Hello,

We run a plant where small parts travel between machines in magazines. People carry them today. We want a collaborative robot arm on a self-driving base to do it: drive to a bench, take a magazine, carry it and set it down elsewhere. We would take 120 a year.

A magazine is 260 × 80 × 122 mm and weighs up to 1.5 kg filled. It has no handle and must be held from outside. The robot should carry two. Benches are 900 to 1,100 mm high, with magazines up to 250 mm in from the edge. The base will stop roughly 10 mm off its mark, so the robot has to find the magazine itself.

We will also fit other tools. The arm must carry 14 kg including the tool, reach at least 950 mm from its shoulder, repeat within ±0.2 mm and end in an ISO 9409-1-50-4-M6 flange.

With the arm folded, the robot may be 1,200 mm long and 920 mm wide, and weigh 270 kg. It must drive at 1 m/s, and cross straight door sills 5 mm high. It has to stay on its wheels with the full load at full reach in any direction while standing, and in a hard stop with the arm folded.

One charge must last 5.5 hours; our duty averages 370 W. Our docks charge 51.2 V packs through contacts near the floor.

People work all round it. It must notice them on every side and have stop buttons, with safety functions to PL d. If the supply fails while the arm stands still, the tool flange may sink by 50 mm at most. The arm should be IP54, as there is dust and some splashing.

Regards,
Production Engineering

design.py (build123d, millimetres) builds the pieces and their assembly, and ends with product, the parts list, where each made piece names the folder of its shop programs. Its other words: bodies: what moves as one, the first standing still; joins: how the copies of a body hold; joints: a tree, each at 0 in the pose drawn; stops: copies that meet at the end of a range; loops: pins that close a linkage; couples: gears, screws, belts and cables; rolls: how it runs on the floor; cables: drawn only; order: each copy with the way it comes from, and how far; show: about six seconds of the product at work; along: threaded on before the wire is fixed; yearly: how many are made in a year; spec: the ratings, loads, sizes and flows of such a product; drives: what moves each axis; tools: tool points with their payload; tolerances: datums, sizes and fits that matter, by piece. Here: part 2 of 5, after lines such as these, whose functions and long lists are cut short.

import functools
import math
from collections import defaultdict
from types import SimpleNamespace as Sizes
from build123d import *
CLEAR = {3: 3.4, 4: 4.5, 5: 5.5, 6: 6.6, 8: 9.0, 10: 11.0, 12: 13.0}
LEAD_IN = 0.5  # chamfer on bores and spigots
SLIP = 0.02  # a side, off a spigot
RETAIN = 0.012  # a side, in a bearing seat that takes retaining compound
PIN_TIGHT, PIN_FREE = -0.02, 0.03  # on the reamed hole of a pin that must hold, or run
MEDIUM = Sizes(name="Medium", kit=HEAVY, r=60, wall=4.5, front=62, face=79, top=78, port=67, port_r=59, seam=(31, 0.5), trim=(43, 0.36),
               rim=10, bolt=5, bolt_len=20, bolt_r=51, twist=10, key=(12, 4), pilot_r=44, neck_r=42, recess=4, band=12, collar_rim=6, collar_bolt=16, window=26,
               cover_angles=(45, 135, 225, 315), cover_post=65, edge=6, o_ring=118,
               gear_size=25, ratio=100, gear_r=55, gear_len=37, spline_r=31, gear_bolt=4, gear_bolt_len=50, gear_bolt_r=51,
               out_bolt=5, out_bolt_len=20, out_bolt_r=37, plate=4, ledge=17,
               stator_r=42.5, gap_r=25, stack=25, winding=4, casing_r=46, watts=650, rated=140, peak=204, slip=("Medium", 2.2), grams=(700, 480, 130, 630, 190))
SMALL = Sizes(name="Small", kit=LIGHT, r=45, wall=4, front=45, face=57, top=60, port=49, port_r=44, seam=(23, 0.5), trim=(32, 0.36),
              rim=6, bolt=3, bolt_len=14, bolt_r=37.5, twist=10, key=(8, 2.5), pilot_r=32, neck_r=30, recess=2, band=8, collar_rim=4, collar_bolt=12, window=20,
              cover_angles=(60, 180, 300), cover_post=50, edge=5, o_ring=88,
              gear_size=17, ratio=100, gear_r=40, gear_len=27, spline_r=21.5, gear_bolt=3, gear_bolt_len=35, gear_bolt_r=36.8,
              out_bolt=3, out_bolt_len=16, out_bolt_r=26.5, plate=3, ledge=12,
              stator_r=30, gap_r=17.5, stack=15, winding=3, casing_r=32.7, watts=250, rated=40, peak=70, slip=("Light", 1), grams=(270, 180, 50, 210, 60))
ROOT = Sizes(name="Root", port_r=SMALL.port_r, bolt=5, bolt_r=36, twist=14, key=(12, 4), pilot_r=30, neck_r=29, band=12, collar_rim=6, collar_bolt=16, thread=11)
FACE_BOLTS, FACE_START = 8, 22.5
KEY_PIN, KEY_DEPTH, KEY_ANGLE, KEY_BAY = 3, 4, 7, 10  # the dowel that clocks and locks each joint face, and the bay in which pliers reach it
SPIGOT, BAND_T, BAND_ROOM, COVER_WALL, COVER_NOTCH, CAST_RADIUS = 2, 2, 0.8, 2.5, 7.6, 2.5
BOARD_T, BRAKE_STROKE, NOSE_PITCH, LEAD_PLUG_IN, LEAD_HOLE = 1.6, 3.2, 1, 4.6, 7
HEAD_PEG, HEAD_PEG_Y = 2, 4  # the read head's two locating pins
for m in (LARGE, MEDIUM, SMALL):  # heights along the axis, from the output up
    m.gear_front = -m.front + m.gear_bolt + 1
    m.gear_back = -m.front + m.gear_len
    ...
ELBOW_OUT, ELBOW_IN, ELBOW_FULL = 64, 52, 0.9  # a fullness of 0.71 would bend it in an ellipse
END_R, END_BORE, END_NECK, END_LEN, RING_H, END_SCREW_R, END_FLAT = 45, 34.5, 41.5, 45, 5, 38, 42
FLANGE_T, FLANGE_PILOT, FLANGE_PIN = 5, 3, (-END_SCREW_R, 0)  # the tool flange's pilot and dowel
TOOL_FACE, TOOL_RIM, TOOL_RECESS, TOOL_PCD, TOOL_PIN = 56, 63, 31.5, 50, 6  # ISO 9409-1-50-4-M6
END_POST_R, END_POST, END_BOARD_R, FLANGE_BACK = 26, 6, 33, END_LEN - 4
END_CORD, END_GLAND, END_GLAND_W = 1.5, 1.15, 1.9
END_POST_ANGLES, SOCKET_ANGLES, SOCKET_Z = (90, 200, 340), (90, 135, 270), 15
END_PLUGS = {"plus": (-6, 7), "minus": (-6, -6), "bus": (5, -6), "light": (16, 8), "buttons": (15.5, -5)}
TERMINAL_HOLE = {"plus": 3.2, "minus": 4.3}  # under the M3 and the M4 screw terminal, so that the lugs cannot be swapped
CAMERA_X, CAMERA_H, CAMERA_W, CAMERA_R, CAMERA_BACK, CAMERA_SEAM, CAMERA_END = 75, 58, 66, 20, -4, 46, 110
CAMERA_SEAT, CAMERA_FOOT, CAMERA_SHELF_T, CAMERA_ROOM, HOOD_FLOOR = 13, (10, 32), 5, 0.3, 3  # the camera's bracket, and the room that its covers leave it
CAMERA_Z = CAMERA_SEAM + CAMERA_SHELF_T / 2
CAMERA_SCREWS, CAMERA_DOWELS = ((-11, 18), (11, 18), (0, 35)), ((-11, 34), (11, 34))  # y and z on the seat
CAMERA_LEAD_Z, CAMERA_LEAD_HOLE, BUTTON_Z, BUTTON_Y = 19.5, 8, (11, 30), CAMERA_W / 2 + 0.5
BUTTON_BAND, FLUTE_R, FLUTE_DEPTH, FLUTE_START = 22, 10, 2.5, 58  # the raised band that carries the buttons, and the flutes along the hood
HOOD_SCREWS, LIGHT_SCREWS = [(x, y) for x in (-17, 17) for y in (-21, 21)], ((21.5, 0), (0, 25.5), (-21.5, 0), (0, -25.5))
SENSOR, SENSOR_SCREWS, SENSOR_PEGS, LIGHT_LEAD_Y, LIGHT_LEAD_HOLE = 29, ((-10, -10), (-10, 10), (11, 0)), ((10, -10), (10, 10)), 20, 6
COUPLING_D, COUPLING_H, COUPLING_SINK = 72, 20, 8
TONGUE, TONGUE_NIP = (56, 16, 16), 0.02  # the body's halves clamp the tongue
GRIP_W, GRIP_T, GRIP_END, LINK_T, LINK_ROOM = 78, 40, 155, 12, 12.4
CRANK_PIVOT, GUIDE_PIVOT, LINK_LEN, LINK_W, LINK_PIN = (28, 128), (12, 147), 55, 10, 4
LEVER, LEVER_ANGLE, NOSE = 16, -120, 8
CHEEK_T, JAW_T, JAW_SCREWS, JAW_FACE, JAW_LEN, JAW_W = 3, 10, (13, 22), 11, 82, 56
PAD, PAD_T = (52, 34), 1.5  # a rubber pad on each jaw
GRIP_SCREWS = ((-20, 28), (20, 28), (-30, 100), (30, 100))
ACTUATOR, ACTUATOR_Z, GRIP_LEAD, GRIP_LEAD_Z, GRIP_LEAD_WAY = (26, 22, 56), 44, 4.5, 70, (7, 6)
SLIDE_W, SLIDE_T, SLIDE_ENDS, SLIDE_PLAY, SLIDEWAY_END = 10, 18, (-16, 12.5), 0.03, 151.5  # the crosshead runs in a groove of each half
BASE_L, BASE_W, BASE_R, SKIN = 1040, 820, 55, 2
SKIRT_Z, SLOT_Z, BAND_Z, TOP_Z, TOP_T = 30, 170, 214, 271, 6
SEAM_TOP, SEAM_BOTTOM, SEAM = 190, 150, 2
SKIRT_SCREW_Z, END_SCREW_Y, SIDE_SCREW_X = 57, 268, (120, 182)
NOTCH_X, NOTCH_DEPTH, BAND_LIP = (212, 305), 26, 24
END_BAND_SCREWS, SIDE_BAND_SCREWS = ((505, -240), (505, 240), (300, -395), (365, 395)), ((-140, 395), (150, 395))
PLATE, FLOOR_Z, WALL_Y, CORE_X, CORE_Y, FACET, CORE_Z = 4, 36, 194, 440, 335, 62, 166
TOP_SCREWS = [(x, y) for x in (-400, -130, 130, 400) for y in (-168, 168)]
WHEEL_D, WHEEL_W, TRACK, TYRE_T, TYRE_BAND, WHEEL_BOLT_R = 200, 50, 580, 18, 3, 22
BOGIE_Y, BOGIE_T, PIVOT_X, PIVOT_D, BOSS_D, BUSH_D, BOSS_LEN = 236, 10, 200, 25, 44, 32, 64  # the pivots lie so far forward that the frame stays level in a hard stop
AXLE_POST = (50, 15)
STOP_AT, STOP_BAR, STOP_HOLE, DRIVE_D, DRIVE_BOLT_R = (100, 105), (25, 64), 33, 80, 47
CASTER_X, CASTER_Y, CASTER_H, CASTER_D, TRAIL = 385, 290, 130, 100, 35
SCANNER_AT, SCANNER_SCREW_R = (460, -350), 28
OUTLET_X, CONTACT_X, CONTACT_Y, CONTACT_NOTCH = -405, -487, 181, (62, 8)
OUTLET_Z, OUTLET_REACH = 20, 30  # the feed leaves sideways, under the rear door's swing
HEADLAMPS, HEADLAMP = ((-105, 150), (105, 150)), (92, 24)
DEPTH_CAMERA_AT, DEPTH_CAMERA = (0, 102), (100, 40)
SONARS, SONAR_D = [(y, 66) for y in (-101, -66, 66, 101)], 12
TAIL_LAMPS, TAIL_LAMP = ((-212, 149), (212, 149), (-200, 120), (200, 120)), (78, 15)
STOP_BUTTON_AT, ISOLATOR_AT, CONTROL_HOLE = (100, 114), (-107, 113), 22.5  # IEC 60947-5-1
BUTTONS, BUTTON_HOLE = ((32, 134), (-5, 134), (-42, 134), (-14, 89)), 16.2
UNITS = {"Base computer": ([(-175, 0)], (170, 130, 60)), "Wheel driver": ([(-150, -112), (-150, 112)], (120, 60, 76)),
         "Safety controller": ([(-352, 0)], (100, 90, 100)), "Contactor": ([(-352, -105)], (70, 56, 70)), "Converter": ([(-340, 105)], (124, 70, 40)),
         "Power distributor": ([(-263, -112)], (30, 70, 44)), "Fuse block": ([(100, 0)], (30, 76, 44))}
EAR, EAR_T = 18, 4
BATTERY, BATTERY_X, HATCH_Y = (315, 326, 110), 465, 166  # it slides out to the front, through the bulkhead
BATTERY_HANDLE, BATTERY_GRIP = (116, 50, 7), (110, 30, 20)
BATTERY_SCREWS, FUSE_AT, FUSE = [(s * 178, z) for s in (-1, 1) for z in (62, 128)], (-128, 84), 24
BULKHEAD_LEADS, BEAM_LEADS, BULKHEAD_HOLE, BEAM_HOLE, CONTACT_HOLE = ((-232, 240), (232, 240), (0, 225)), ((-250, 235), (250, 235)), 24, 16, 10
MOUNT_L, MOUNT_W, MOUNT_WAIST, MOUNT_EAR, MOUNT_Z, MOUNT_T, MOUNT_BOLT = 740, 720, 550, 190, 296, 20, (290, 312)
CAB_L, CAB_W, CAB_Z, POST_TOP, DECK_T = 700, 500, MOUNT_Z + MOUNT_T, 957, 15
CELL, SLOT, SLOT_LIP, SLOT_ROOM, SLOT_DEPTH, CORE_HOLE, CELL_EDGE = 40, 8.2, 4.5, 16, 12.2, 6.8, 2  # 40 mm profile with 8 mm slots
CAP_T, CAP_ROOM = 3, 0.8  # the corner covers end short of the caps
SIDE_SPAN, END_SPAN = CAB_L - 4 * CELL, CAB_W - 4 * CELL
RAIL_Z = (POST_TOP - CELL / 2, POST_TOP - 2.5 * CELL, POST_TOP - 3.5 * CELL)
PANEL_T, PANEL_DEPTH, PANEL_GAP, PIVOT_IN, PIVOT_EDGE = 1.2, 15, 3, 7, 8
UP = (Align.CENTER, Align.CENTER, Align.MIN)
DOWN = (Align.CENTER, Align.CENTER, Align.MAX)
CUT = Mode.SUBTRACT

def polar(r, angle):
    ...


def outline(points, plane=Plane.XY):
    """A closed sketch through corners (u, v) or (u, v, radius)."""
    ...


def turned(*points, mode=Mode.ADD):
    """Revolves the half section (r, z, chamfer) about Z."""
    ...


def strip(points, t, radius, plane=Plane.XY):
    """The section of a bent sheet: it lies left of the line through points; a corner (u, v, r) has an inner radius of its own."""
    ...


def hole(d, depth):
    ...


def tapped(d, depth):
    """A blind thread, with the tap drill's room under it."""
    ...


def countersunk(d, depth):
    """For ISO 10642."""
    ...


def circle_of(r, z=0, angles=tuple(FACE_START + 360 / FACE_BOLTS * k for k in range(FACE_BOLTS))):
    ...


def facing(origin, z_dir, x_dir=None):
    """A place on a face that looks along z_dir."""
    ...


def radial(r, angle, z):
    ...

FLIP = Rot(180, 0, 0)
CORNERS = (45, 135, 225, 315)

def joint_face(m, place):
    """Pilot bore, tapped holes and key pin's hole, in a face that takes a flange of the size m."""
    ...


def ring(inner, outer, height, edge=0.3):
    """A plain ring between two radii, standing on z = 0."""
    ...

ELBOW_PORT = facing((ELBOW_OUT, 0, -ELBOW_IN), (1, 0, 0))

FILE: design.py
ELBOW_ROOM = (MEDIUM.pilot_r - 1.5, ROOT.pilot_r - 2.5, 13)  # the core's radii at both ends, and its swell in the bend


def elbow_body(big=MEDIUM.port_r, small=ROOT.port_r, swell=0, extra=0):
    """A quarter bend from a circle on the elbow joint's face to one on the forearm's; extra is stock on both faces."""
    root = math.sqrt(0.5)
    square = [(1, 0), (1, 1), (0, 1), (-1, 1), (-1, 0), (-1, -1), (0, -1), (1, -1), (1, 0)]

    def row(u, v):
        out = swell * (1 - u) / 2
        return [(big * u, big * v, 0), (big * u - out, (0.6 * big + 0.4 * small + swell / 2) * v, small * u - ELBOW_IN - out), (ELBOW_OUT, small * v, small * u - ELBOW_IN)]

    weights = [[w, w * ELBOW_FULL, w] for w in (1, root, 1)]
    skin = [Face.make_bezier_surface([row(*p) for p in square[k:k + 3]], weights) for k in (0, 2, 4, 6)]
    rims = [Wire([e for face in skin for e in face.edges() if plane.contains(e @ 0.3) and plane.contains(e @ 0.7)]) for plane in (Plane.XY, Plane(ELBOW_PORT))]
    ways = Vector(0, 0, extra), Vector(extra, 0, 0)
    stock = [Face.extrude(edge, way) for rim, way in zip(rims, ways) for edge in rim.edges() if extra]
    return Solid(Shell([*skin, *stock, *(Pos(way) * Face(rim) for rim, way in zip(rims, ways))])).fix()


def make_elbow():
    with BuildPart() as part:
        add(elbow_body())
        add(elbow_body(*ELBOW_ROOM), mode=CUT)
        joint_face(MEDIUM, Location())
        joint_face(ROOT, ELBOW_PORT)
    return part.part


# ---------------------------------------------------------------- end module and camera
def on_camera_seat(places, out=0):
    return [facing((END_FLAT + out, y, z), (1, 0, 0)) for y, z in places]


def make_end_body():
    m, low = SMALL, END_LEN - RING_H
    with BuildPart() as part:
        turned((m.pilot_r, 0), (END_R, 0, 1), (END_R, low, 0.3), (END_NECK, low), (END_NECK, END_LEN, 0.3), (END_BORE, END_LEN, LEAD_IN), (END_BORE, 12), (m.pilot_r, 12, LEAD_IN))
        joint_face(m, FLIP)
        with Locations(circle_of(END_SCREW_R, END_LEN, CORNERS)):
            tapped(4, 8.5)
        with Locations((*FLANGE_PIN, END_LEN)):
            hole(KEY_PIN, KEY_DEPTH + 2)
        with Locations((0, 0, low)), PolarLocations(END_SCREW_R, FACE_BOLTS, FACE_START):
            Box(12, 5, RING_H, align=UP, mode=CUT)  # ways for the status lamps' light
        with Locations((END_FLAT + 5, 0, CAMERA_SEAT)):
            Box(10, 60, END_LEN, align=UP, mode=CUT)  # the camera's seat
        with Locations(on_camera_seat(CAMERA_SCREWS)):
            hole(3, 12)
        with Locations(on_camera_seat(CAMERA_DOWELS)):
            hole(KEY_PIN, KEY_DEPTH + 1)
        with Locations(radial(END_FLAT, 0, CAMERA_LEAD_Z)):
            hole(CAMERA_LEAD_HOLE, 12)
        with Locations([radial(END_R, a, SOCKET_Z) for a in SOCKET_ANGLES]):
            hole(8, 14)
            hole(13, 1)
    return part.part


def make_status_ring():
    """Its rebate takes the tool flange's O-ring."""
    bore, top, floor = END_NECK + 0.1, RING_H - 0.1, RING_H - END_GLAND
    with BuildPart() as part:
        turned((bore, 0, 0.3), (END_R, 0, 0.3), (END_R, top, 0.3), (END_NECK + END_GLAND_W, top), (END_NECK + END_GLAND_W, floor), (bore, floor))
    return part.part


def make_tool_flange():  # ISO 9409-1-50-4-M6
    plate, pilot = END_LEN + FLANGE_T, END_LEN - FLANGE_PILOT
    with BuildPart() as part:
        turned((0, FLANGE_BACK), (END_POST_R + 4, FLANGE_BACK, 0.3), (END_POST_R + 4, pilot), (END_BORE - SLIP, pilot, 0.3), (END_BORE - SLIP, END_LEN),
               (END_R, END_LEN, 0.3), (END_R, plate, 2), (TOOL_RIM / 2, plate), (TOOL_RIM / 2, TOOL_FACE, LEAD_IN), (TOOL_RECESS / 2, TOOL_FACE, LEAD_IN), (TOOL_RECESS / 2, plate), (0, plate))
        with Locations(circle_of(TOOL_PCD / 2, TOOL_FACE, CORNERS)):
            tapped(6, 10)
        with Locations((TOOL_PCD / 2, 0, TOOL_FACE)):
            hole(TOOL_PIN, 7)
        with Locations(circle_of(END_SCREW_R, plate, CORNERS)):
            countersunk(4, FLANGE_T)
        with Locations(Pos(*FLANGE_PIN, END_LEN) * FLIP):
            hole(KEY_PIN + PIN_FREE, KEY_DEPTH - 0.5)
        with Locations([p * FLIP for p in circle_of(END_POST_R, FLANGE_BACK, END_POST_ANGLES)]):
            tapped(3, 7.5)
    return part.part


def make_end_board():
    with BuildPart() as part:
        with BuildSketch():
            Circle(END_BOARD_R)
            with Locations(circle_of(END_POST_R, 0, [-a for a in END_POST_ANGLES])):
                Circle(1.6, mode=CUT)
            for pole, d in TERMINAL_HOLE.items():
                with Locations((END_PLUGS[pole][0], -END_PLUGS[pole][1])):
                    Circle(d / 2, mode=CUT)
        extrude(amount=BOARD_T)
    return part.part


def camera_section(z, inset=0):
    with BuildSketch(Plane((CAMERA_X, 0, z))) as sketch:
        RectangleRounded(CAMERA_H - 2 * inset, CAMERA_W - 2 * inset, CAMERA_R - inset)
    return sketch.sketch


def camera_flutes(wall=0):
    """Along the two corners that look toward the tool."""
    out, r = (CAMERA_R + FLUTE_R - FLUTE_DEPTH) / math.sqrt(2), FLUTE_R + wall
    with BuildPart() as flute:
        turned((0, -r), (r, -r, r - 0.5), (r, CAMERA_END), (0, CAMERA_END))
    return [Pos(CAMERA_X - CAMERA_H / 2 + CAMERA_R - out, s * (CAMERA_W / 2 - CAMERA_R + out), FLUTE_START) * flute.part for s in (-1, 1)]


def make_camera_bracket():
    """Its foot is the pod's neck, dowelled and screwed to the end body. Its shelf carries the camera, and is the spigot of both covers."""
    low, high, wall = CAMERA_SEAT + CAMERA_ROOM, END_LEN - RING_H - CAMERA_ROOM, CAMERA_X - CAMERA_H / 2
    back, top = END_FLAT + CAMERA_FOOT[0], CAMERA_SEAM - CAMERA_ROOM
    with BuildPart() as part:
        extrude(outline([(END_FLAT, low), (back, low), (back, top), (wall, top), (wall, high), (END_FLAT, high)], Plane.XZ), CAMERA_FOOT[1] / 2, both=True)
        extrude(camera_section(CAMERA_Z, COVER_WALL + CAMERA_ROOM), -CAMERA_SHELF_T)
        fillet([e for e in edges().filter_by(Axis.Z) if wall + 1 < e.center().X < back - 1 and abs(abs(e.center().Y) - CAMERA_FOOT[1] / 2) < 0.01], 2.1)
        with Locations(on_camera_seat(CAMERA_SCREWS, CAMERA_FOOT[0])):
            hole(CLEAR[3], CAMERA_FOOT[0])
        with Locations(on_camera_seat(CAMERA_DOWELS, CAMERA_FOOT[0])):
            hole(KEY_PIN + PIN_FREE, CAMERA_FOOT[0])
        with Locations(radial(back, 0, CAMERA_LEAD_Z)):
            hole(CAMERA_LEAD_HOLE, CAMERA_FOOT[0])
        with Locations((CAMERA_X, 0, CAMERA_Z)):
            with Locations(*HOOD_SCREWS, *SENSOR_SCREWS):
                hole(CLEAR[3], CAMERA_SHELF_T)
            with Locations(*SENSOR_PEGS):
                hole(HEAD_PEG, CAMERA_SHELF_T)
            hole(10, CAMERA_SHELF_T)
            with Locations((0, LIGHT_LEAD_Y)):
                hole(LIGHT_LEAD_HOLE, CAMERA_SHELF_T)
    return part.part


def make_camera_housing():
    raised, side, wall = BUTTON_Y - CAMERA_W / 2, CAMERA_FOOT[1] / 2 + CAMERA_ROOM, CAMERA_X - CAMERA_H / 2
    notch = [(END_FLAT, side), (wall + 1.5, side), (wall + 3, side + 1.5), (END_FLAT + CAMERA_FOOT[0] - 1, side + 1.5)]
    with BuildPart() as band:
        extrude(camera_section(CAMERA_BACK - raised, -raised), CAMERA_SEAM - CAMERA_BACK)
        fillet(faces().sort_by(Axis.Z)[0].edges(), CAMERA_R - 2 + raised)
        with BuildSketch(Plane.XZ), Locations((CAMERA_X, CAMERA_BACK)):
            SlotOverall(2 * (CAMERA_SEAM - CAMERA_BACK - 1), BUTTON_BAND, rotation=90)
        extrude(amount=CAMERA_W, both=True, mode=Mode.INTERSECT)
    with BuildPart() as room:
        extrude(camera_section(CAMERA_BACK + COVER_WALL, COVER_WALL), CAMERA_SEAM - CAMERA_BACK)
        fillet(faces().sort_by(Axis.Z)[0].edges(), CAMERA_R - 2 - COVER_WALL)
    with BuildPart() as part:
        extrude(camera_section(CAMERA_BACK), CAMERA_SEAM - CAMERA_BACK)
        fillet(faces().sort_by(Axis.Z)[0].edges(), CAMERA_R - 2)
        add(band.part)
        with BuildSketch(Plane.XZ), Locations((CAMERA_X, sum(BUTTON_Z) / 2)):
            SlotCenterToCenter(BUTTON_Z[1] - BUTTON_Z[0], 16, rotation=90)
        extrude(amount=BUTTON_Y, both=True)  # the buttons' pads
        add(room.part, mode=CUT)
        with Locations([(CAMERA_X + x, y, CAMERA_Z - CAMERA_SHELF_T) for x, y in HOOD_SCREWS]):
            Cylinder(7, 14, align=DOWN)
            hole(2.3, 10)
        extrude(outline([(x, -y) for x, y in notch] + notch[::-1], Plane.XY.offset(CAMERA_SEAT)), CAMERA_SEAM, mode=CUT)  # it slides over the bracket's foot
        split(bisect_by=Plane.XY.offset(CAMERA_SEAM - CAMERA_ROOM), keep=Keep.BOTTOM)
        with Locations([facing((CAMERA_X, s * BUTTON_Y, z), (0, s, 0)) for s in (-1, 1) for z in BUTTON_Z]):
            hole(10.2, 12)
    return part.part


def make_camera_hood():
    with BuildPart() as room:
        loft([camera_section(CAMERA_Z + HOOD_FLOOR, COVER_WALL), camera_section(CAMERA_END, 1.5 + COVER_WALL)])
        add(camera_flutes(COVER_WALL), mode=CUT)
    with BuildPart() as part:
        loft([camera_section(CAMERA_SEAM), camera_section(CAMERA_END, 1.5)])
        add([room.part, *camera_flutes()], mode=CUT)
        with Locations((CAMERA_X, 0, CAMERA_END)), Locations(*LIGHT_SCREWS):
            Cylinder(4.5, 12, align=DOWN)
            hole(2.3, 9)
        extrude(camera_section(CAMERA_Z, COVER_WALL), -CAMERA_SHELF_T, mode=CUT)
        with Locations((CAMERA_X, 0, CAMERA_Z + HOOD_FLOOR)):
            with Locations(*HOOD_SCREWS):
                hole(CLEAR[3], HOOD_FLOOR)
            Box(SENSOR + 2, SENSOR + 2, HOOD_FLOOR, align=DOWN, mode=CUT)  # it touches the camera nowhere
            with Locations((0, LIGHT_LEAD_Y)):
                hole(LIGHT_LEAD_HOLE, HOOD_FLOOR)
    return part.part


def make_camera():
    with BuildPart() as part:
        Box(SENSOR, SENSOR, 32, align=UP)
        Cylinder(11, 56, align=UP)
        with Locations(*SENSOR_PEGS):
            Cylinder(HEAD_PEG / 2 - RETAIN, 3, align=DOWN)
        with Locations([Pos(x, y) * FLIP for x, y in SENSOR_SCREWS]):
            hole(3, 5)
    return part.part


def make_camera_light():
    with BuildPart() as part:
        extrude(camera_section(CAMERA_END, 1.5), 5)
        fillet(faces().sort_by(Axis.Z)[-1].edges(), 1.5)
        add(camera_flutes(), mode=CUT)
        with Locations((CAMERA_X, 0, CAMERA_END + 5)):
            hole(24, 5)
            with Locations(*LIGHT_SCREWS):
                hole(CLEAR[3], 5)
                hole(6, 2.5)
    return part.part


# ---------------------------------------------------------------- gripper
ACROSS = Plane.XZ  # sketches of the fingers: u is x, v is z


def make_coupling():
    with BuildPart() as part:
        turned((0, -4), (TOOL_RECESS / 2 - SLIP, -4, LEAD_IN), (TOOL_RECESS / 2 - SLIP, 0), (COUPLING_D / 2, 0, 1), (COUPLING_D / 2, COUPLING_H), (0, COUPLING_H))  # ISO 9409-1-50-4-M6
        with BuildSketch(Plane.XY.offset(COUPLING_H)):
            RectangleRounded(*TONGUE[:2], 5)
        extrude(amount=TONGUE[2])
        with Locations(circle_of(TOOL_PCD / 2, COUPLING_H, CORNERS)):
            hole(CLEAR[6], COUPLING_H)
            hole(11, COUPLING_SINK)
        with Locations(Pos(0, TOOL_PCD / 2) * FLIP):
            hole(TOOL_PIN + 0.1, 8)
        with Locations([facing((x, TONGUE[1] / 2, z), (0, 1, 0)) for x, z in GRIP_SCREWS[:2]]):
            hole(4.2, TONGUE[1])
    return part.part


def gripper_half(side):
    """side -1 takes the screws' heads, side 1 their threads."""
    half, way = GRIP_W / 2, (0, side, 0)
    with BuildPart() as part:
        extrude(outline([(-half, COUPLING_H), (half, COUPLING_H), (half, GRIP_END - 14, 10), (half - 16, GRIP_END, 8), (16 - half, GRIP_END, 8), (-half, GRIP_END - 14, 10)], ACROSS), GRIP_T / 2, dir=way)
        chamfer(faces().sort_by(Axis.Y)[-1 if side > 0 else 0].edges(), 2)
        w, top, low = TONGUE[0] / 2 + 0.1, COUPLING_H + TONGUE[2] + 4, ACTUATOR_Z + ACTUATOR[2]
        a = ACTUATOR[0] / 2 + 0.05
        rooms = [([(-w, 0), (w, 0), (w, top, 3.5), (-w, top, 3.5)], TONGUE[1] / 2 - TONGUE_NIP),
                 ([(-a, ACTUATOR_Z - 0.05, 3.5), (a, ACTUATOR_Z - 0.05, 3.5), (a, low + 0.05, 3.5), (-a, low + 0.05, 3.5)], ACTUATOR[1] / 2 + 0.05),
                 ([(-SLIDE_W / 2, low - 5), (SLIDE_W / 2, low - 5), (SLIDE_W / 2, SLIDEWAY_END, 3.5), (-SLIDE_W / 2, SLIDEWAY_END, 3.5)], SLIDE_T / 2 + 0.1),
                 ([(-50, low + 14), (-17, low + 14, 3.5), (-17, low + 3.5, 3.5), (17, low + 3.5, 3.5), (17, low + 14, 3.5),
                   (50, low + 14), (50, 170), (-50, 170)], LINK_ROOM / 2),
                 ([(x, GRIP_LEAD_Z + s * GRIP_LEAD_WAY[0] / 2) for x, s in ((-50, -1), (0, -1), (0, 1), (-50, 1))], GRIP_LEAD_WAY[1] / 2)]
        for points, depth in rooms:
            extrude(outline(points, ACROSS), depth, dir=way, mode=CUT)
        with Locations([facing((s * x, side * LINK_ROOM / 2, z), (0, -side, 0)) for s in (-1, 1) for x, z in (CRANK_PIVOT, GUIDE_PIVOT)]):
            hole(LINK_PIN + PIN_FREE * (side < 0), 7)
        with Locations([facing((x, side * GRIP_T / 2, z), way) for x, z in GRIP_SCREWS]):
            hole(4 if side > 0 else CLEAR[4], GRIP_T / 2)
            if side < 0:
                hole(8, 4.5)
    return part.part


def make_gripper_body():
    return gripper_half(1)


def make_gripper_lid():
    return gripper_half(-1)


def link(lever):
    """Hangs along +z from its pivot at the origin."""
    with BuildPart() as part:
        with BuildSketch(ACROSS):
            with Locations((0, LINK_LEN / 2)):
                SlotCenterToCenter(LINK_LEN, LINK_W, rotation=90)
            if lever:
                with Locations(polar(LEVER / 2, 90 - LEVER_ANGLE)):
                    Rectangle(LEVER, 4.6, rotation=90 - LEVER_ANGLE)
                with Locations(polar(LEVER, 90 - LEVER_ANGLE)):
                    Circle(NOSE / 2)
            with Locations((0, 0), (0, LINK_LEN)):
                Circle((LINK_PIN + PIN_FREE) / 2, mode=CUT)
        extrude(amount=LINK_T / 2, both=True)
        if lever:
            along = Axis((0, 0, 0), Vector(*polar(1, 90 - LEVER_ANGLE)[:1], 0, polar(1, 90 - LEVER_ANGLE)[1]))
            fillet([e for e in edges().filter_by(Axis.Y) if e.center().X < 0 and abs(e.center().cross(along.direction).length - 2.3) < 0.01], 2.1)
    return part.part


def make_crank():
    return link(True)


def make_guide_link():
    return link(False)


def make_crosshead():  # its slots take the cranks' noses, and its slide takes the moment when one jaw bears alone
    s, w, (back, front) = NOSE / 2 + 0.03, SLIDE_W / 2 - SLIDE_PLAY, SLIDE_ENDS
    right = [(w, back, 1), (w, -6.5, 3.1), (16, -6.5, 0.5), (16, -s), (7.5, -s, 3.5), (7.5, s, 3.5), (16, s), (16, 6.5, 0.5), (w, 6.5, 3.1), (w, front, 1)]
    with BuildPart() as part:
        extrude(outline(right + [(-p[0], *p[1:]) for p in right[::-1]], ACROSS), LINK_T / 2, both=True)
        extrude(outline([(w, back, 1), (w, front, 1), (-w, front, 1), (-w, back, 1)], ACROSS), SLIDE_T / 2, both=True)
        with Locations(Pos(0, 0, back) * FLIP):
            tapped(5, 9)
    return part.part


CRANK_EYE = (CRANK_PIVOT[0] - GUIDE_PIVOT[0], CRANK_PIVOT[1] - GUIDE_PIVOT[1])
JAW_SCREW_X = JAW_T / 2 + PAD_T - JAW_FACE


def make_cheek():
    """A finger's side plate; its origin is the guide link's pin."""
    x, z = CRANK_EYE
    with BuildPart() as part:
        extrude(outline([(x + 1, z - 9, 4.5), (x + 8.5, z - 1, 4.5), (JAW_SCREW_X + 4.5, JAW_SCREWS[1] + 4.5, 3), (JAW_SCREW_X - 4.5, JAW_SCREWS[1] + 4.5, 3), (JAW_SCREW_X - 4.5, 0, 6)], ACROSS),
                CHEEK_T / 2, both=True)
        with Locations(facing((0, CHEEK_T / 2, 0), (0, 1, 0))):
            with Locations((0, 0), (x, -z)):
                hole(LINK_PIN + PIN_TIGHT, CHEEK_T)
            with Locations([(JAW_SCREW_X, -h) for h in JAW_SCREWS]):
                hole(CLEAR[3], CHEEK_T)
    return part.part


def make_jaw():
    right = [(LINK_ROOM / 2, 8), (LINK_ROOM / 2, 31, 3.5), (15, 31, 2), (15, JAW_LEN - 38, 3.5), (JAW_W / 2, JAW_LEN - 38, 5), (JAW_W / 2, JAW_LEN, 3)]
    with BuildPart() as part:
        extrude(outline(right + [(-p[0], *p[1:]) for p in right[::-1]], Plane.YZ.offset(PAD_T - JAW_FACE)), JAW_T, dir=(1, 0, 0))
        with Locations([facing((JAW_SCREW_X, LINK_ROOM / 2, z), (0, 1, 0)) for z in JAW_SCREWS]):
            hole(3, LINK_ROOM)
    return part.part


def make_jaw_pad():
    with BuildPart() as part:
        with BuildSketch():
            RectangleRounded(*PAD, 4)
        extrude(amount=PAD_T)
    return part.part


def make_gripper_boot():
    """Moulded on the gripper's lead; the body's halves squeeze its square tail."""
    with BuildPart() as part:
        Cone(5, 3.2, 14, align=UP)
        Box(GRIP_LEAD_WAY[0], GRIP_LEAD_WAY[1] + 0.8, 8, align=DOWN)
        Cylinder(GRIP_LEAD / 2, 30, mode=CUT)
    return part.part


def make_gripper_actuator():
    with BuildPart() as part:
        with BuildSketch(ACROSS), Locations((0, ACTUATOR_Z + ACTUATOR[2] / 2)):
            RectangleRounded(ACTUATOR[0], ACTUATOR[2], 4)
        extrude(amount=ACTUATOR[1] / 2, both=True)
        with Locations((0, 0, ACTUATOR_Z + ACTUATOR[2])):
            hole(7.1, 40)
    return part.part


def make_gripper_rod():
    with BuildPart() as part:
        turned((0, -40), (3.5, -40), (3.5, -16), (2.5, -16), (2.5, -9, 0.4), (0, -9))
    return part.part


# ---------------------------------------------------------------- base frame
FLOOR_TOP = FLOOR_Z + PLATE
SKIRT_X, SKIRT_Y = BASE_L / 2 - SKIN, BASE_W / 2 - SKIN
AXLE_Z = WHEEL_D / 2
MITRE = PLATE * math.sqrt(0.5)  # the bulkheads meet the side beams corner to corner
WING_Y, FIT_UP = CORE_Y - PLATE + MITRE, 0.1


def ears_of(x, y, size):
    """Where the screws of a bought unit stand."""
    across = (-size[1] / 2 + 30, size[1] / 2 - 30) if size[1] > 150 else (0,)
    return [(x + s * (size[0] + EAR) / 2, y + v) for s in (-1, 1) for v in across]


def skirt_screws():
    """On the skirts' outer faces: front, rear, left, right."""
    ends = [facing((s * BASE_L / 2, y, SKIRT_SCREW_Z), (s, 0, 0)) for s in (1, -1) for y in (-END_SCREW_Y, END_SCREW_Y)]
    return ends + [facing((t * x, s * BASE_W / 2, SKIRT_SCREW_Z), (0, s, 0)) for s in (1, -1) for t in (1, -1) for x in SIDE_SCREW_X]


CONTACT_SCREWS = [(CONTACT_X, s * CONTACT_Y + v) for s in (-1, 1) for v in (-18, 18)]

def make_floor():
    x, y, well, top = SKIRT_X - 16, SKIRT_Y - 16, CASTER_D / 2 + TRAIL + 8, SKIRT_SCREW_Z + 10
    corner = [(x, END_SCREW_Y + 15), (CASTER_X + well, END_SCREW_Y + 15, 4), (CASTER_X + well, WALL_Y + 5, 30), (CASTER_X - well, WALL_Y + 5, 30), (CASTER_X - well, y, 10)]
    half = corner + [(-p[0], *p[1:]) for p in corner[::-1]]
    with BuildPart() as part:
        extrude(outline(half + [(-p[0], -p[1], *p[2:]) for p in half], Plane.XY.offset(FLOOR_Z)), PLATE)
        for s in (-1, 1):
            for t in (-1, 1):  # tabs for the skirts
                extrude(strip([(x, FLOOR_Z), (SKIRT_X, FLOOR_Z), (SKIRT_X, top)], PLATE, PLATE, Plane((0, t * END_SCREW_Y, 0), (s, 0, 0), (0, -s, 0))), 15, both=True)
                extrude(strip([(y, FLOOR_Z), (SKIRT_Y, FLOOR_Z), (SKIRT_Y, top)], PLATE, PLATE, Plane((t * sum(SIDE_SCREW_X) / 2, 0, 0), (0, s, 0), (s, 0, 0))), 46, both=True)
        with BuildSketch(Plane.XY.offset(FLOOR_Z)):
            with Locations((0, 11 - TRACK / 2), (0, TRACK / 2 - 11)):
                RectangleRounded(WHEEL_D + 12, WHEEL_W + 52, 10)  # for the wheel and the bogie plate
            with Locations((-200, -TRACK / 2), (-200, TRACK / 2)):
                RectangleRounded(110, 120, 20)
            RectangleRounded(110, 280, 20)
        extrude(amount=PLATE, mode=CUT)
        with Locations([(*at, FLOOR_TOP) for places, size in UNITS.values() for p in places for at in ears_of(*p, size)]):
            hole(4, PLATE)
        with Locations([(*at, FLOOR_TOP) for at in CONTACT_SCREWS]):
            hole(CLEAR[5], PLATE)
        with Locations([(CONTACT_X, s * CONTACT_Y, FLOOR_TOP) for s in (-1, 1)]):
            hole(CONTACT_HOLE, PLATE)
        with Locations(skirt_screws()):
            hole(4, SKIN + PLATE)
    return part.part


def make_frame_wall():
    """The left one; the right one is the same piece, turned round."""
    with BuildPart() as part:
        extrude(strip([(WALL_Y, FLOOR_TOP), (WALL_Y, TOP_Z), (WALL_Y - 42, TOP_Z)], PLATE, PLATE, Plane.YZ), CORE_X - PLATE, both=True)
        with BuildSketch(Plane.XZ.offset(-WALL_Y)):
            with Locations((0, FLOOR_TOP)):
                RectangleRounded(110, 2 * (AXLE_Z + 55 - FLOOR_TOP), 45)
            for s in (-1, 1):
                with Locations((s * PIVOT_X, AXLE_Z)):
                    Circle(PIVOT_D / 2 + 0.15)
                with Locations((s * STOP_AT[0], STOP_AT[1])):
                    Circle(STOP_HOLE / 2)
                with Locations((s * 105, 205), (s * 320, 215)):
                    RectangleRounded(130, 50, 20)
        extrude(amount=PLATE, mode=CUT)
        with Locations([(x, y, TOP_Z) for x, y in TOP_SCREWS if y > 0]):
            hole(4, PLATE)
    return part.part


def make_bulkhead():
    """The front one; its wings close the scanner slot, and its hatch passes the battery."""
    y = WING_Y
    with BuildPart() as part:
        extrude(strip([(CORE_X - FACET, -y), (CORE_X, FACET - y), (CORE_X, y - FACET), (CORE_X - FACET, y)], PLATE, PLATE, Plane.XY.offset(CORE_Z)), TOP_Z - CORE_Z)
        with Locations((CORE_X - PLATE / 2, 0, FLOOR_TOP)):
            Box(PLATE, 2 * WALL_Y, CORE_Z - FLOOR_TOP, align=UP)
        with BuildSketch(Plane.YZ.offset(CORE_X)):
            with Locations((0, FLOOR_TOP)):
                RectangleRounded(2 * HATCH_Y, 2 * (CORE_Z - FLOOR_TOP), 8)
            with Locations(*BULKHEAD_LEADS):
                Circle(BULKHEAD_HOLE / 2)
            with Locations(*BATTERY_SCREWS):
                Circle(2)
        extrude(amount=-PLATE, mode=CUT)
    return part.part


def make_side_beam():
    with BuildPart() as part:
        extrude(strip([(CORE_Y, CORE_Z), (CORE_Y, TOP_Z), (CORE_Y - 44, TOP_Z)], PLATE, PLATE, Plane.YZ), CORE_X - FACET - MITRE, both=True)
        with Locations([(s * MOUNT_BOLT[0], MOUNT_BOLT[1], TOP_Z) for s in (-1, 1)]):
            hole(CLEAR[10] + 1, PLATE)
        with Locations([facing((x, CORE_Y, z), (0, 1, 0)) for x, z in BEAM_LEADS]):
            hole(BEAM_HOLE, PLATE)
    return part.part


def make_slot_floor():
    x, y, across = CORE_X + FIT_UP, CORE_Y + FIT_UP, CORE_X + WING_Y - FACET + 2 * FIT_UP
    corner = [(x, across - x, 2 * PLATE), (across - y, y)]
    half = corner + [(-p[0], *p[1:]) for p in corner[::-1]]
    with BuildPart() as part:
        with BuildSketch(Plane.XY.offset(SLOT_Z - SKIN)):
            RectangleRounded(2 * SKIRT_X - 0.6, 2 * SKIRT_Y - 0.6, BASE_R - SKIN)
        extrude(amount=SKIN)
        extrude(outline(half + [(-p[0], -p[1], *p[2:]) for p in half], Plane.XY.offset(SLOT_Z - SKIN)), SKIN, mode=CUT)
    return part.part


def make_caster_bracket():
    """Its origin is on the caster's axis; the wall is toward -y, and its legs reach up to the bulkhead and the side beam."""
    leg = CORE_Z - CASTER_H
    with BuildPart() as part:
        extrude(strip([(-40, leg), (-40, 0), (40, 0), (40, leg)], PLATE, PLATE, Plane.XZ.offset(CASTER_Y - WALL_Y)), CORE_Y - WALL_Y, dir=(0, 1, 0))
        with Locations((0, 0, PLATE)):
            hole(CLEAR[12], PLATE)
    return part.part


SHAFT_START, SHAFT_END = WALL_Y - PLATE - AXLE_POST[1] - 4, WALL_Y + BOSS_LEN + 6.9


def make_stub_axle():
    """It passes through the wall and the post behind it, and is welded all round on the inside; the battery lies between the two axles."""
    with BuildPart() as part:
        Cylinder(PIVOT_D / 2, SHAFT_END - SHAFT_START, align=UP)
        with Locations((0, 0, SHAFT_END - SHAFT_START)):
            tapped(10, 21)
    return part.part


def make_axle_post():
    """It lies about y = 0, and stiffens the wall from the floor up to its flange."""
    with BuildPart() as part:
        with BuildSketch(Plane.XZ):
            with Locations((0, FLOOR_TOP)):
                Rectangle(AXLE_POST[0], TOP_Z - 2 * PLATE - FLOOR_TOP, align=(Align.CENTER, Align.MIN))
            with Locations((0, AXLE_Z)):
                Circle(PIVOT_D / 2 + 0.15, mode=CUT)
        extrude(amount=AXLE_POST[1] / 2, both=True)
    return part.part


def drive_screws():
    return [polar(DRIVE_BOLT_R, a) for a in range(30, 390, 60)]


def make_bogie_plate():
    """It lies about y = 0; its origin is under the wheel's axis."""
    r = DRIVE_BOLT_R + 7.5
    with BuildPart() as part:
        with BuildSketch(Plane.XZ):
            add(outline([(0, AXLE_Z - 31), (PIVOT_X + 30, AXLE_Z - 31, 30), (CASTER_X - 90, CASTER_H - 6, 30), (CASTER_X + 30, CASTER_H - 6, 5), (CASTER_X + 30, 160, 5),
                         (CASTER_X - 95, 160, 60), (PIVOT_X, AXLE_Z + 38, 60), (0, AXLE_Z + 38)]))
            with Locations((0, AXLE_Z)):
                Circle(r)
                Circle(DRIVE_D / 2 + 0.2, mode=CUT)
                with Locations(*drive_screws()):
                    Circle(3, mode=CUT)
            with Locations((PIVOT_X, AXLE_Z)):
                Circle(BOSS_D / 2 + 0.15, mode=CUT)
            with Locations(STOP_AT):
                Circle(STOP_BAR[0] / 2 + 0.15, mode=CUT)
        extrude(amount=BOGIE_T / 2, both=True)
    return part.part


def make_stop_bar():
    with BuildPart() as part:
        Cylinder(STOP_BAR[0] / 2, STOP_BAR[1], align=UP)
    return part.part


def make_pivot_boss():
    return ring(BUSH_D / 2, BOSS_D / 2, BOSS_LEN, LEAD_IN)


def make_caster_pad():
    """Its origin is on the caster's axis; the bogie plate is toward -y."""
    y = BOGIE_Y + BOGIE_T - CASTER_Y
    with BuildPart() as part:
        extrude(outline([(-80, y), (28, y), (28, 28, 20), (-28, 28, 20)]), BOGIE_T)
        with Locations((0, 0, BOGIE_T)):
            hole(CLEAR[12], BOGIE_T)
    return part.part


# Drive parts: z points outward along the axle, from the bogie plate's outer face
DRIVE_FACE, WHEEL_Z = 24, TRACK / 2 - BOGIE_Y - BOGIE_T


def make_wheel_hub():
    r, low, high, web = WHEEL_D / 2 - TYRE_T, WHEEL_Z - WHEEL_W / 2, WHEEL_Z + WHEEL_W / 2, DRIVE_FACE + 10
    with BuildPart() as part:
        turned((14, DRIVE_FACE, LEAD_IN), (r - 7, DRIVE_FACE), (r - 7, low, LEAD_IN), (r - 0.05, low, 1), (r - 0.05, high, 1), (r - 7, high, 1), (r - 9, web), (14, web, LEAD_IN))
        with Locations(circle_of(WHEEL_BOLT_R, web, range(0, 360, 60))):
            hole(CLEAR[6], 10)
    return part.part


def make_tyre():
    r, low, high = WHEEL_D / 2, WHEEL_Z - WHEEL_W / 2, WHEEL_Z + WHEEL_W / 2
    with BuildPart() as part:
        revolve(outline([(r - TYRE_T + TYRE_BAND, low), (r, low, 5), (r, high, 5), (r - TYRE_T + TYRE_BAND, high)], Plane.XZ), Axis.Z)
    return part.part


def make_tyre_band():
    r, low, high = WHEEL_D / 2 - TYRE_T, WHEEL_Z - WHEEL_W / 2, WHEEL_Z + WHEEL_W / 2
    with BuildPart() as part:
        turned((r, low, 1), (r + TYRE_BAND, low), (r + TYRE_BAND, high), (r, high, 1))
    return part.part


def make_wheel_motor():
    with BuildPart() as part:
        turned((0, -78), (DRIVE_D / 2, -78, 2), (DRIVE_D / 2, 0), (DRIVE_BOLT_R + 7, 0), (DRIVE_BOLT_R + 7, 8, 1), (36, 8), (36, 16, 1), (30.1, 16), (30.1, -10), (0, -10))
        with BuildSketch(Plane.XY.offset(-78)):
            RectangleRounded(60, 60, 8)
        extrude(amount=-135)
        with Locations([(*p, 8) for p in drive_screws()]):
            hole(CLEAR[6], 8)
    return part.part


def make_wheel_motor_output():
    with BuildPart() as part:
        turned((0, -9.9), (30, -9.9), (30, DRIVE_FACE, LEAD_IN), (14 - SLIP, DRIVE_FACE), (14 - SLIP, DRIVE_FACE + 4, LEAD_IN), (0, DRIVE_FACE + 4))
        with Locations(circle_of(WHEEL_BOLT_R, DRIVE_FACE, range(0, 360, 60))):
            hole(6, 13)
    return part.part


def make_pivot_bush():
    with BuildPart() as part:
        turned((PIVOT_D / 2 + 0.05, -20, 0.3), (BUSH_D / 2 + 0.025, -20, LEAD_IN), (BUSH_D / 2 + 0.025, 0), (19, 0), (19, 3), (PIVOT_D / 2 + 0.05, 3, 0.3))
    return part.part


# A caster's origin is on the floor, under its swivel
def make_caster_stem():
    with BuildPart() as part:
        turned((0, CASTER_H - 17), (12, CASTER_H - 17), (12, CASTER_H - 14), (8, CASTER_H - 14), (8, CASTER_H - 8), (27, CASTER_H - 8), (27, CASTER_H, 2), (6, CASTER_H), (6, CASTER_H + 27, 1), (0, CASTER_H + 27))
    return part.part


def make_caster_fork():
    top = CASTER_H - 8.1
    with BuildPart() as part:
        extrude(outline([(26, top - 6), (-40, top - 6), (-TRAIL - 13, CASTER_D / 2 - 12, 10), (-TRAIL + 10, CASTER_D / 2 - 12, 10)], Plane.XZ), 21, both=True)
        Box(200, 35, 2 * (top - 5.8), mode=CUT)
        with Locations((-6, 0, top)):
            Cylinder(36, 5.8, align=DOWN)
        with Locations((0, 0, top - 5.8)):
            with Locations((-7, 19.25, 0), (-7, -19.25, 0)):
                Box(56, 3.5, 2)
        with Locations((0, 0, top)):
            hole(16.1, 6)
        with Locations(facing((-TRAIL, 0, CASTER_D / 2), (0, 1, 0))):
            Cylinder(6, 46)
    return part.part


def make_caster_wheel():
    with BuildPart() as part:
        revolve(outline([(6.05, -17.3), (14, -17.3), (16, -12), (36, -12), (38, -16), (CASTER_D / 2, -16, 6), (CASTER_D / 2, 16, 6), (38, 16), (36, 12), (16, 12), (14, 17.3), (6.05, 17.3)], Plane.XZ), Axis.Z)
    return part.part


# ---------------------------------------------------------------- base covers
END_FACE = Plane.YZ.offset(BASE_L / 2)


def end_skirt(side, openings, holes, notches=()):
    """As it lies at the front: it wraps both corners, back to the slanted seams. The rear one, side -1, is turned round."""
    x, y, r = BASE_L / 2, BASE_W / 2, BASE_R - SKIN
    low, high = side * SEAM_BOTTOM + SEAM / 2, side * SEAM_TOP + SEAM / 2
    with BuildPart() as part:
        extrude(strip([(-SEAM_TOP, -y), (x, -y), (x, y), (-SEAM_TOP, y)], SKIN, r, Plane.XY.offset(SKIRT_Z)), SLOT_Z - SKIRT_Z)
        extrude(outline([(-x, SKIRT_Z), (low, SKIRT_Z), (high, SLOT_Z), (-x, SLOT_Z)], Plane.XZ), y, both=True, mode=CUT)
        with BuildSketch(END_FACE):
            for places, size in openings:
                with Locations(*places):
                    RectangleRounded(size[0] + 0.6, size[1] + 0.6, 5)
            for places, d in holes:
                with Locations(*places):
                    Circle(d / 2)
            for at in notches:
                with Locations((at, SKIRT_Z)):
                    RectangleRounded(CONTACT_NOTCH[0], 2 * CONTACT_NOTCH[1], 4)
        extrude(amount=-SKIN, mode=CUT)
        with Locations([p for p in skirt_screws() if p.position.X > low]):
            hole(CLEAR[4] + 0.5, SKIN)
    return part.part


def turned_round(*places):
    return [(-y, z) for y, z in places]


def make_front_skirt():
    return end_skirt(1, [(HEADLAMPS, HEADLAMP), ([DEPTH_CAMERA_AT], DEPTH_CAMERA)], [(SONARS, SONAR_D + 0.3)])


def make_rear_skirt():
    return end_skirt(-1, [(TAIL_LAMPS, TAIL_LAMP)], [(turned_round(STOP_BUTTON_AT, ISOLATOR_AT), CONTROL_HOLE), (turned_round(*BUTTONS), BUTTON_HOLE)], (-CONTACT_Y, CONTACT_Y))


def band_lip(face, start, end):
    """A flange folded inward under the top plate, from start to end along a band's outer face, with a relief at each end."""
    middle = face.offset((start + end) / 2)
    extrude(outline([(1, TOP_Z - 2 * SKIN), (1, TOP_Z + 1), (-SKIN - 1, TOP_Z + 1), (-SKIN - 1, TOP_Z - 2 * SKIN)], middle), (end - start) / 2 + SKIN, both=True, mode=CUT)
    for at in (start - SKIN / 2, end + SKIN / 2):
        extrude(outline([(1, TOP_Z - 3 * SKIN), (1, TOP_Z), (-SKIN - 1, TOP_Z), (-SKIN - 1, TOP_Z - 3 * SKIN)], face.offset(at)), SKIN / 2, both=True, mode=CUT)
    extrude(strip([(0, TOP_Z - 3 * SKIN), (0, TOP_Z), (-BAND_LIP, TOP_Z)], SKIN, SKIN, middle), (end - start) / 2, both=True)


# Planes across the base's faces: u points outward, v up
FRONT_EDGE, LEFT_EDGE, RIGHT_EDGE = Plane((BASE_L / 2, 0, 0), (1, 0, 0), (0, -1, 0)), Plane((0, BASE_W / 2, 0), (0, 1, 0), (1, 0, 0)), Plane((0, -BASE_W / 2, 0), (0, -1, 0), (-1, 0, 0))


def make_end_band():
    x, y, r = BASE_L / 2, BASE_W / 2, BASE_R - SKIN
    with BuildPart() as part:
        extrude(strip([(SEAM_TOP + 4 + SEAM / 2, -y), (x, -y, r), (x, y, r), (NOTCH_X[1], y, 4), (NOTCH_X[1], y - NOTCH_DEPTH - SKIN)], SKIN, SKIN, Plane.XY.offset(BAND_Z)), TOP_Z - BAND_Z)
        band_lip(FRONT_EDGE, -290, 290)
        band_lip(RIGHT_EDGE, -400, -215)
        band_lip(LEFT_EDGE, 335, 400)
        with Locations([(*p, TOP_Z) for p in END_BAND_SCREWS]):
            hole(CLEAR[5], SKIN)
    return part.part


def make_side_band():
    """The left one; it steps in to the aerial's recess."""
    y = BASE_W / 2
    with BuildPart() as part:
        extrude(strip([(NOTCH_X[1] - 1, y - NOTCH_DEPTH), (NOTCH_X[0] + NOTCH_DEPTH, y - NOTCH_DEPTH), (NOTCH_X[0], y), (-SEAM_TOP - 4 + SEAM / 2, y)], SKIN, 4, Plane.XY.offset(BAND_Z)), TOP_Z - BAND_Z)
        band_lip(LEFT_EDGE, -175, 185)
        with Locations([(*p, TOP_Z) for p in SIDE_BAND_SCREWS]):
            hole(CLEAR[5], SKIN)
        with Locations(facing((AERIAL_AT[0], y - NOTCH_DEPTH, AERIAL_LEAD_Z), (0, 1, 0))):
            hole(LEAD_HOLE, SKIN)
    return part.part


def both_ends(points):
    return [(s * x, s * y) for s in (1, -1) for x, y in points]


def scanner_screws():
    return [(SCANNER_AT[0] + x, SCANNER_AT[1] + y) for x, y in (polar(SCANNER_SCREW_R, a) for a in (15, 135, 255))]


AERIAL_AT, AERIAL_LEAD_Z = (NOTCH_X[1] - 30, BASE_W / 2 - 12), 262


def make_top_plate():
    with BuildPart() as part:
        with BuildSketch(Plane.XY.offset(TOP_Z)):
            RectangleRounded(BASE_L, BASE_W, BASE_R)
        extrude(amount=TOP_T)
        with Locations((0, 0, TOP_Z + TOP_T)):
            with Locations(*TOP_SCREWS):
                countersunk(4, TOP_T)
            with Locations(*both_ends(scanner_screws())):
                countersunk(5, TOP_T)
            with Locations(*both_ends(END_BAND_SCREWS + SIDE_BAND_SCREWS + (AERIAL_AT,))):
                hole(5, TOP_T)
            with GridLocations(2 * MOUNT_BOLT[0], 2 * MOUNT_BOLT[1], 2, 2):
                hole(CLEAR[10] + 1, TOP_T)
            with Locations((OUTLET_X, 0)):
                hole(20, TOP_T)  # M20 x 1.5
    return part.part


# Bought units of the base and the cabinet
def unit(size):
    """A case with a mounting ear at both ends."""
    with BuildPart() as part:
        with BuildSketch():
            RectangleRounded(*size[:2], 4)
        extrude(amount=size[2])
        Box(size[0] + 2 * EAR, size[1] - 8, EAR_T, align=UP)
        with Locations([(*p, EAR_T) for p in ears_of(0, 0, size)]):
            hole(CLEAR[4] + 0.5, EAR_T)
    return part.part


def make_battery():
    with BuildPart() as part:
        with BuildSketch(Plane.XY.offset(FLOOR_TOP)), Locations((BATTERY_X - BATTERY[0] / 2, 0)):
            RectangleRounded(*BATTERY[:2], 4)
        extrude(amount=BATTERY[2])
        with Locations((CORE_X + EAR_T / 2, 0, FLOOR_TOP + BATTERY[2] / 2)):
            Box(EAR_T, 2 * WALL_Y - 12, BATTERY[2] - 16)
        with Locations([facing((CORE_X + EAR_T, *p), (1, 0, 0)) for p in BATTERY_SCREWS]):
            hole(CLEAR[4] + 0.5, EAR_T)
        with Locations(facing((BATTERY_X, *FUSE_AT), (1, 0, 0))):
            hole(8, 12)  # the plus terminal
        with BuildSketch(Plane.YZ.offset(BATTERY_X)), Locations((0, FLOOR_TOP + BATTERY[2] / 2)):
            RectangleRounded(*BATTERY_HANDLE[:2], 12)
            with Locations((0, 10)):
                RectangleRounded(BATTERY_HANDLE[0] - 16, BATTERY_HANDLE[1], 6, mode=CUT)
        extrude(amount=BATTERY_HANDLE[2])  # its handle, folded down
        with Locations([(BATTERY_X - BATTERY[0] / 2, s * BATTERY[1] / 2, FLOOR_TOP + BATTERY[2] - 35) for s in (-1, 1)]):
            Box(BATTERY_GRIP[0], 2 * BATTERY_GRIP[2], BATTERY_GRIP[1], mode=CUT)  # a lifting grip in each side
    return part.part


def make_main_fuse():
    with BuildPart() as part:
        Box(FUSE, FUSE, FUSE, align=UP)
        Cylinder(4, 10, align=DOWN)
    return part.part


def edge_trim(length, sheet):
    """A channel along x that grips the edge of a sheet, which stands on z = 0."""
    half = [(sheet / 2 + 1.2, -1.5, 1), (sheet / 2 + 1.2, 2), (sheet / 2 - 0.05, 2), (sheet / 2 - 0.05, 0)]
    with BuildPart() as part:
        extrude(outline(half + [(-p[0], *p[1:]) for p in half[::-1]], Plane.YZ), length / 2, both=True)
    return part.part


def make_scanner():
    """It hangs from z = 0, with its window in the slot."""
    with BuildPart() as part:
        turned((0, 0), (42, 0), (42, -52, 3), (38, -54), (33, -92, 2), (0, -92))
        with Locations([(x - SCANNER_AT[0], y - SCANNER_AT[1], 0) for x, y in scanner_screws()]):
            hole(5, 12)
    return part.part


def lamp(size, depth=12):
    """Its lens stands in an opening of the skirt, whose outer face is z = 0; its rim is bonded behind."""
    with BuildPart() as part:
        with BuildSketch(Plane.XY.offset(1)):
            RectangleRounded(*size, 4.8)
        extrude(amount=-depth)
        with BuildSketch(Plane.XY.offset(-SKIN)):
            RectangleRounded(size[0] + 16, size[1] + 9, 5)
        extrude(amount=-3)
    return part.part


def light_bar(length):
    with BuildPart() as part:
        with BuildSketch():
            RectangleRounded(length, 32, 3)
        extrude(amount=5)
    return part.part


def control(thread, bezel, depth, knob=None):
    """A panel control: bezel (d, height) and knob (d, height) before z = 0, thread and body behind."""
    with BuildPart() as part:
        head = [(knob[0] / 4, bezel[1]), (knob[0] / 4, bezel[1] + knob[1] / 2), (knob[0] / 2, bezel[1] + knob[1] / 2, 1), (knob[0] / 2, bezel[1] + knob[1], knob[1] / 4), (0, bezel[1] + knob[1])] if knob else [(0, bezel[1])]
        turned((0, -depth), (thread / 2 - 1, -depth), (thread / 2 - 1, -10), (thread / 2, -10), (thread / 2, 0), (bezel[0] / 2, 0), (bezel[0] / 2, bezel[1], bezel[1] / 3), *head)
    return part.part


def make_isolator_plate():
    with BuildPart() as part:
        with BuildSketch():
            RectangleRounded(64, 64, 5)
            Circle(11.1, mode=CUT)
        extrude(amount=8)
    return part.part


def make_isolator():
    with BuildPart() as part:
        turned((0, -55), (10, -55), (10, -18), (11, -18), (11, 0), (26, 0), (25, 14, 2), (0, 14))
        with BuildSketch(Plane.XY.offset(14)):
            SlotOverall(48, 13, rotation=60)
        extrude(amount=12)
    return part.part


def ring_nut(thread, height=5):
    with BuildPart() as part:
        with BuildSketch():
            RegularPolygon(thread / 2 + 2.5, 6, major_radius=False)
            Circle(thread / 2, mode=CUT)
        extrude(amount=height)
    return part.part


def make_charging_contact():
    with BuildPart() as part:
        with Locations((-10, 0)):
            Box(44, 54, 12, align=DOWN)
        with Locations((0, -18), (0, 18)):
            hole(5, 10)
    return part.part


def make_aerial():
    with BuildPart() as part:
        turned((0, -50), (4.5, -50, 2), (6, -10), (6, 0), (2.5, 0), (2.5, 5), (0, 5))
    return part.part


def gland(thread, bore, outside, height):
    """A cable gland or socket: its thread points to -z."""
    with BuildPart() as part:
        turned((bore / 2, -8), (thread / 2, -8), (thread / 2, 0), (outside / 2 - 1, 0), (outside / 2 - 1, height, outside / 8), (bore / 2, height))
        with BuildSketch():
            RegularPolygon(outside / 2 - 0.8, 6, major_radius=False)
            if bore:
                Circle(bore / 2, mode=CUT)
        extrude(amount=min(height / 2, 5))
    return part.part


def make_base_outlet():
    """A panel socket with a right-angle plug, whose leads leave toward +y."""
    with BuildPart() as part:
        add(gland(20, 0, 28, OUTLET_Z + 12))
        with Locations(facing((0, 0, OUTLET_Z), (0, 1, 0))):
            Cylinder(10.5, OUTLET_REACH, align=UP)
    return part.part


# ---------------------------------------------------------------- cabinet
def slot_points(x, y, angle):
    """The corners of one T-slot, in the face of the cell at (x, y) that looks toward angle."""
    face, room = CELL / 2, SLOT_ROOM / 2
    half = [(face, -SLOT / 2), (face - SLOT_LIP, -SLOT / 2), (face - SLOT_LIP, -room), (face - 8.5, -room), (face - SLOT_DEPTH, -room + SLOT_DEPTH - 8.5)]
    c, s = (round(v) for v in polar(1, angle))
    return [(x + u * c - v * s, y + u * s + v * c) for u, v in half + [(u, -v) for u, v in half[::-1]]]


def rail_section(cells):
    """Outline and core holes of a profile that is one cell wide and so many high."""
    h, ys = CELL / 2, [CELL * (k - (cells - 1) / 2) for k in range(cells)]
    top = ys[-1] + h
    points = [(h, -top, CELL_EDGE), *(p for y in ys for p in slot_points(0, y, 0)), (h, top, CELL_EDGE), *slot_points(0, ys[-1], 90),
              (-h, top, CELL_EDGE), *(p for y in ys[::-1] for p in slot_points(0, y, 180)), (-h, -top, CELL_EDGE), *slot_points(0, ys[0], 270)]
    return points, [(0, y) for y in ys], [[(-14, -9, 2), (14, -9, 2), (14, 9, 2), (-14, 9, 2)]] if cells > 1 else []


def post_section():
    """Two cells at a right angle, joined by a web."""
    h, web = CELL / 2, 4.5
    half = [(web, 0), *slot_points(h, -h, 90)[::-1], (CELL, 0, 0.5), *slot_points(h, -h, 0)[::-1], (CELL, -CELL, CELL_EDGE), *slot_points(h, -h, 270)[::-1],
            (0, -CELL, CELL_EDGE), *slot_points(h, -h, 180)[::-1], (0, -web)]
    return (half + [(p[1], p[0], *p[2:]) for p in half[::-1]])[::-1], [(h, -h), (-h, h)], []


def cover_section():
    """The quarter round between a post's cells; it hooks into their slots and hides the key holes."""
    t, gap, hook = 2, 0.2, CELL / 2 + SLOT / 2 - 0.2
    half = [(CELL - t, gap + t), (hook - t, gap + t, 1), (hook - t, -4, 0.5), (hook, -4, 0.5), (hook, gap), (CELL, gap)]
    return [*half, (CELL, CELL, CELL - gap - 0.3), *((p[1], p[0], *p[2:]) for p in half[::-1]), (CELL - t, CELL - t, CELL - 2 * t - gap - 0.3)], [], []


def profile(section, plane):
    points, cores, voids = section
    with BuildSketch(plane) as sketch:
        add(outline(points))
        for core in cores:
            with Locations(core):
                Circle(CORE_HOLE / 2, mode=CUT)
        for void in voids:
            add(outline(void), mode=CUT)
    return sketch.sketch


def make_post():
    with BuildPart() as part:
        extrude(profile(post_section(), Plane.XY), POST_TOP - CAB_Z)
        with Locations([Pos(*p) * FLIP for p in post_section()[1]]):
            hole(8, 22)
        with Locations([(*p, POST_TOP - CAB_Z) for p in post_section()[1]]):
            hole(8, 12)
        with Locations([facing(at, way) for z in RAIL_Z for at, way in (((-CELL, CELL / 2, z - CAB_Z), (-1, 0, 0)), ((CELL / 2, -CELL, z - CAB_Z), (0, -1, 0)))]):
            hole(6, CELL)  # the key reaches the rails' screws through these
    return part.part


def make_corner_cover():
    with BuildPart() as part:
        extrude(profile(cover_section(), Plane.XY), POST_TOP - CAB_Z - CAP_ROOM)
    return part.part


def rail(cells, length):
    """It lies along x, with its outer face toward -y."""
    with BuildPart() as part:
        extrude(profile(rail_section(cells), Plane.YZ), length / 2, both=True)
        with Locations([facing((s * length / 2, *p), (s, 0, 0)) for s in (-1, 1) for p in rail_section(cells)[1]]):
            hole(8, 20)
        with Locations([Pos(s * (length / 2 - PANEL_GAP - PIVOT_EDGE), PIVOT_IN - CELL / 2, -cells * CELL / 2) * FLIP for s in (-1, 1)]):
            tapped(4, 8)  # for a door's pivot or a panel's screw
    return part.part


def make_side_rail():
    return rail(1, SIDE_SPAN)


def make_double_rail():
    return rail(2, SIDE_SPAN)


def make_end_rail():
    return rail(1, END_SPAN)


def make_post_cap():
    with BuildPart() as part:
        extrude(outline([(CELL, -CELL, CELL_EDGE), (CELL, CELL, CELL), (-CELL, CELL, CELL_EDGE), (-CELL, 0, CELL_EDGE), (0, 0, CELL_EDGE), (0, -CELL, CELL_EDGE)]), CAP_T)
        with Locations([(*p, CAP_T) for p in post_section()[1]]):
            hole(CLEAR[8], CAP_T)
    return part.part


def make_slot_nut():
    """Its origin is in the profile's face; the slot runs along x."""
    with BuildPart() as part:
        half = [(3.9, -1.5), (3.9, -SLOT_LIP), (7.6, -SLOT_LIP), (7.6, -8.3), (4.6, -11.3)]
        extrude(outline(half + [(-u, v) for u, v in half[::-1]], Plane.YZ), 11, both=True)
        hole(8, 12)
    return part.part


# The four openings: the origin is the middle of the lower edge, x runs along it, and -y is outside
RIGHT_SIDE, LEFT_SIDE = Pos(0, -CAB_W / 2, CAB_Z), Rot(0, 0, 180) * Pos(0, -CAB_W / 2, CAB_Z)
FRONT_SIDE, REAR_SIDE = Rot(0, 0, 90) * Pos(0, -CAB_L / 2, CAB_Z), Rot(0, 0, -90) * Pos(0, -CAB_L / 2, CAB_Z)


def pivot_at(span, side=-1):
    return side * (span / 2 - PANEL_GAP - PIVOT_EDGE), PIVOT_IN


def door_stop_at(span):
    return span / 2 - 30, PANEL_DEPTH + 4.25
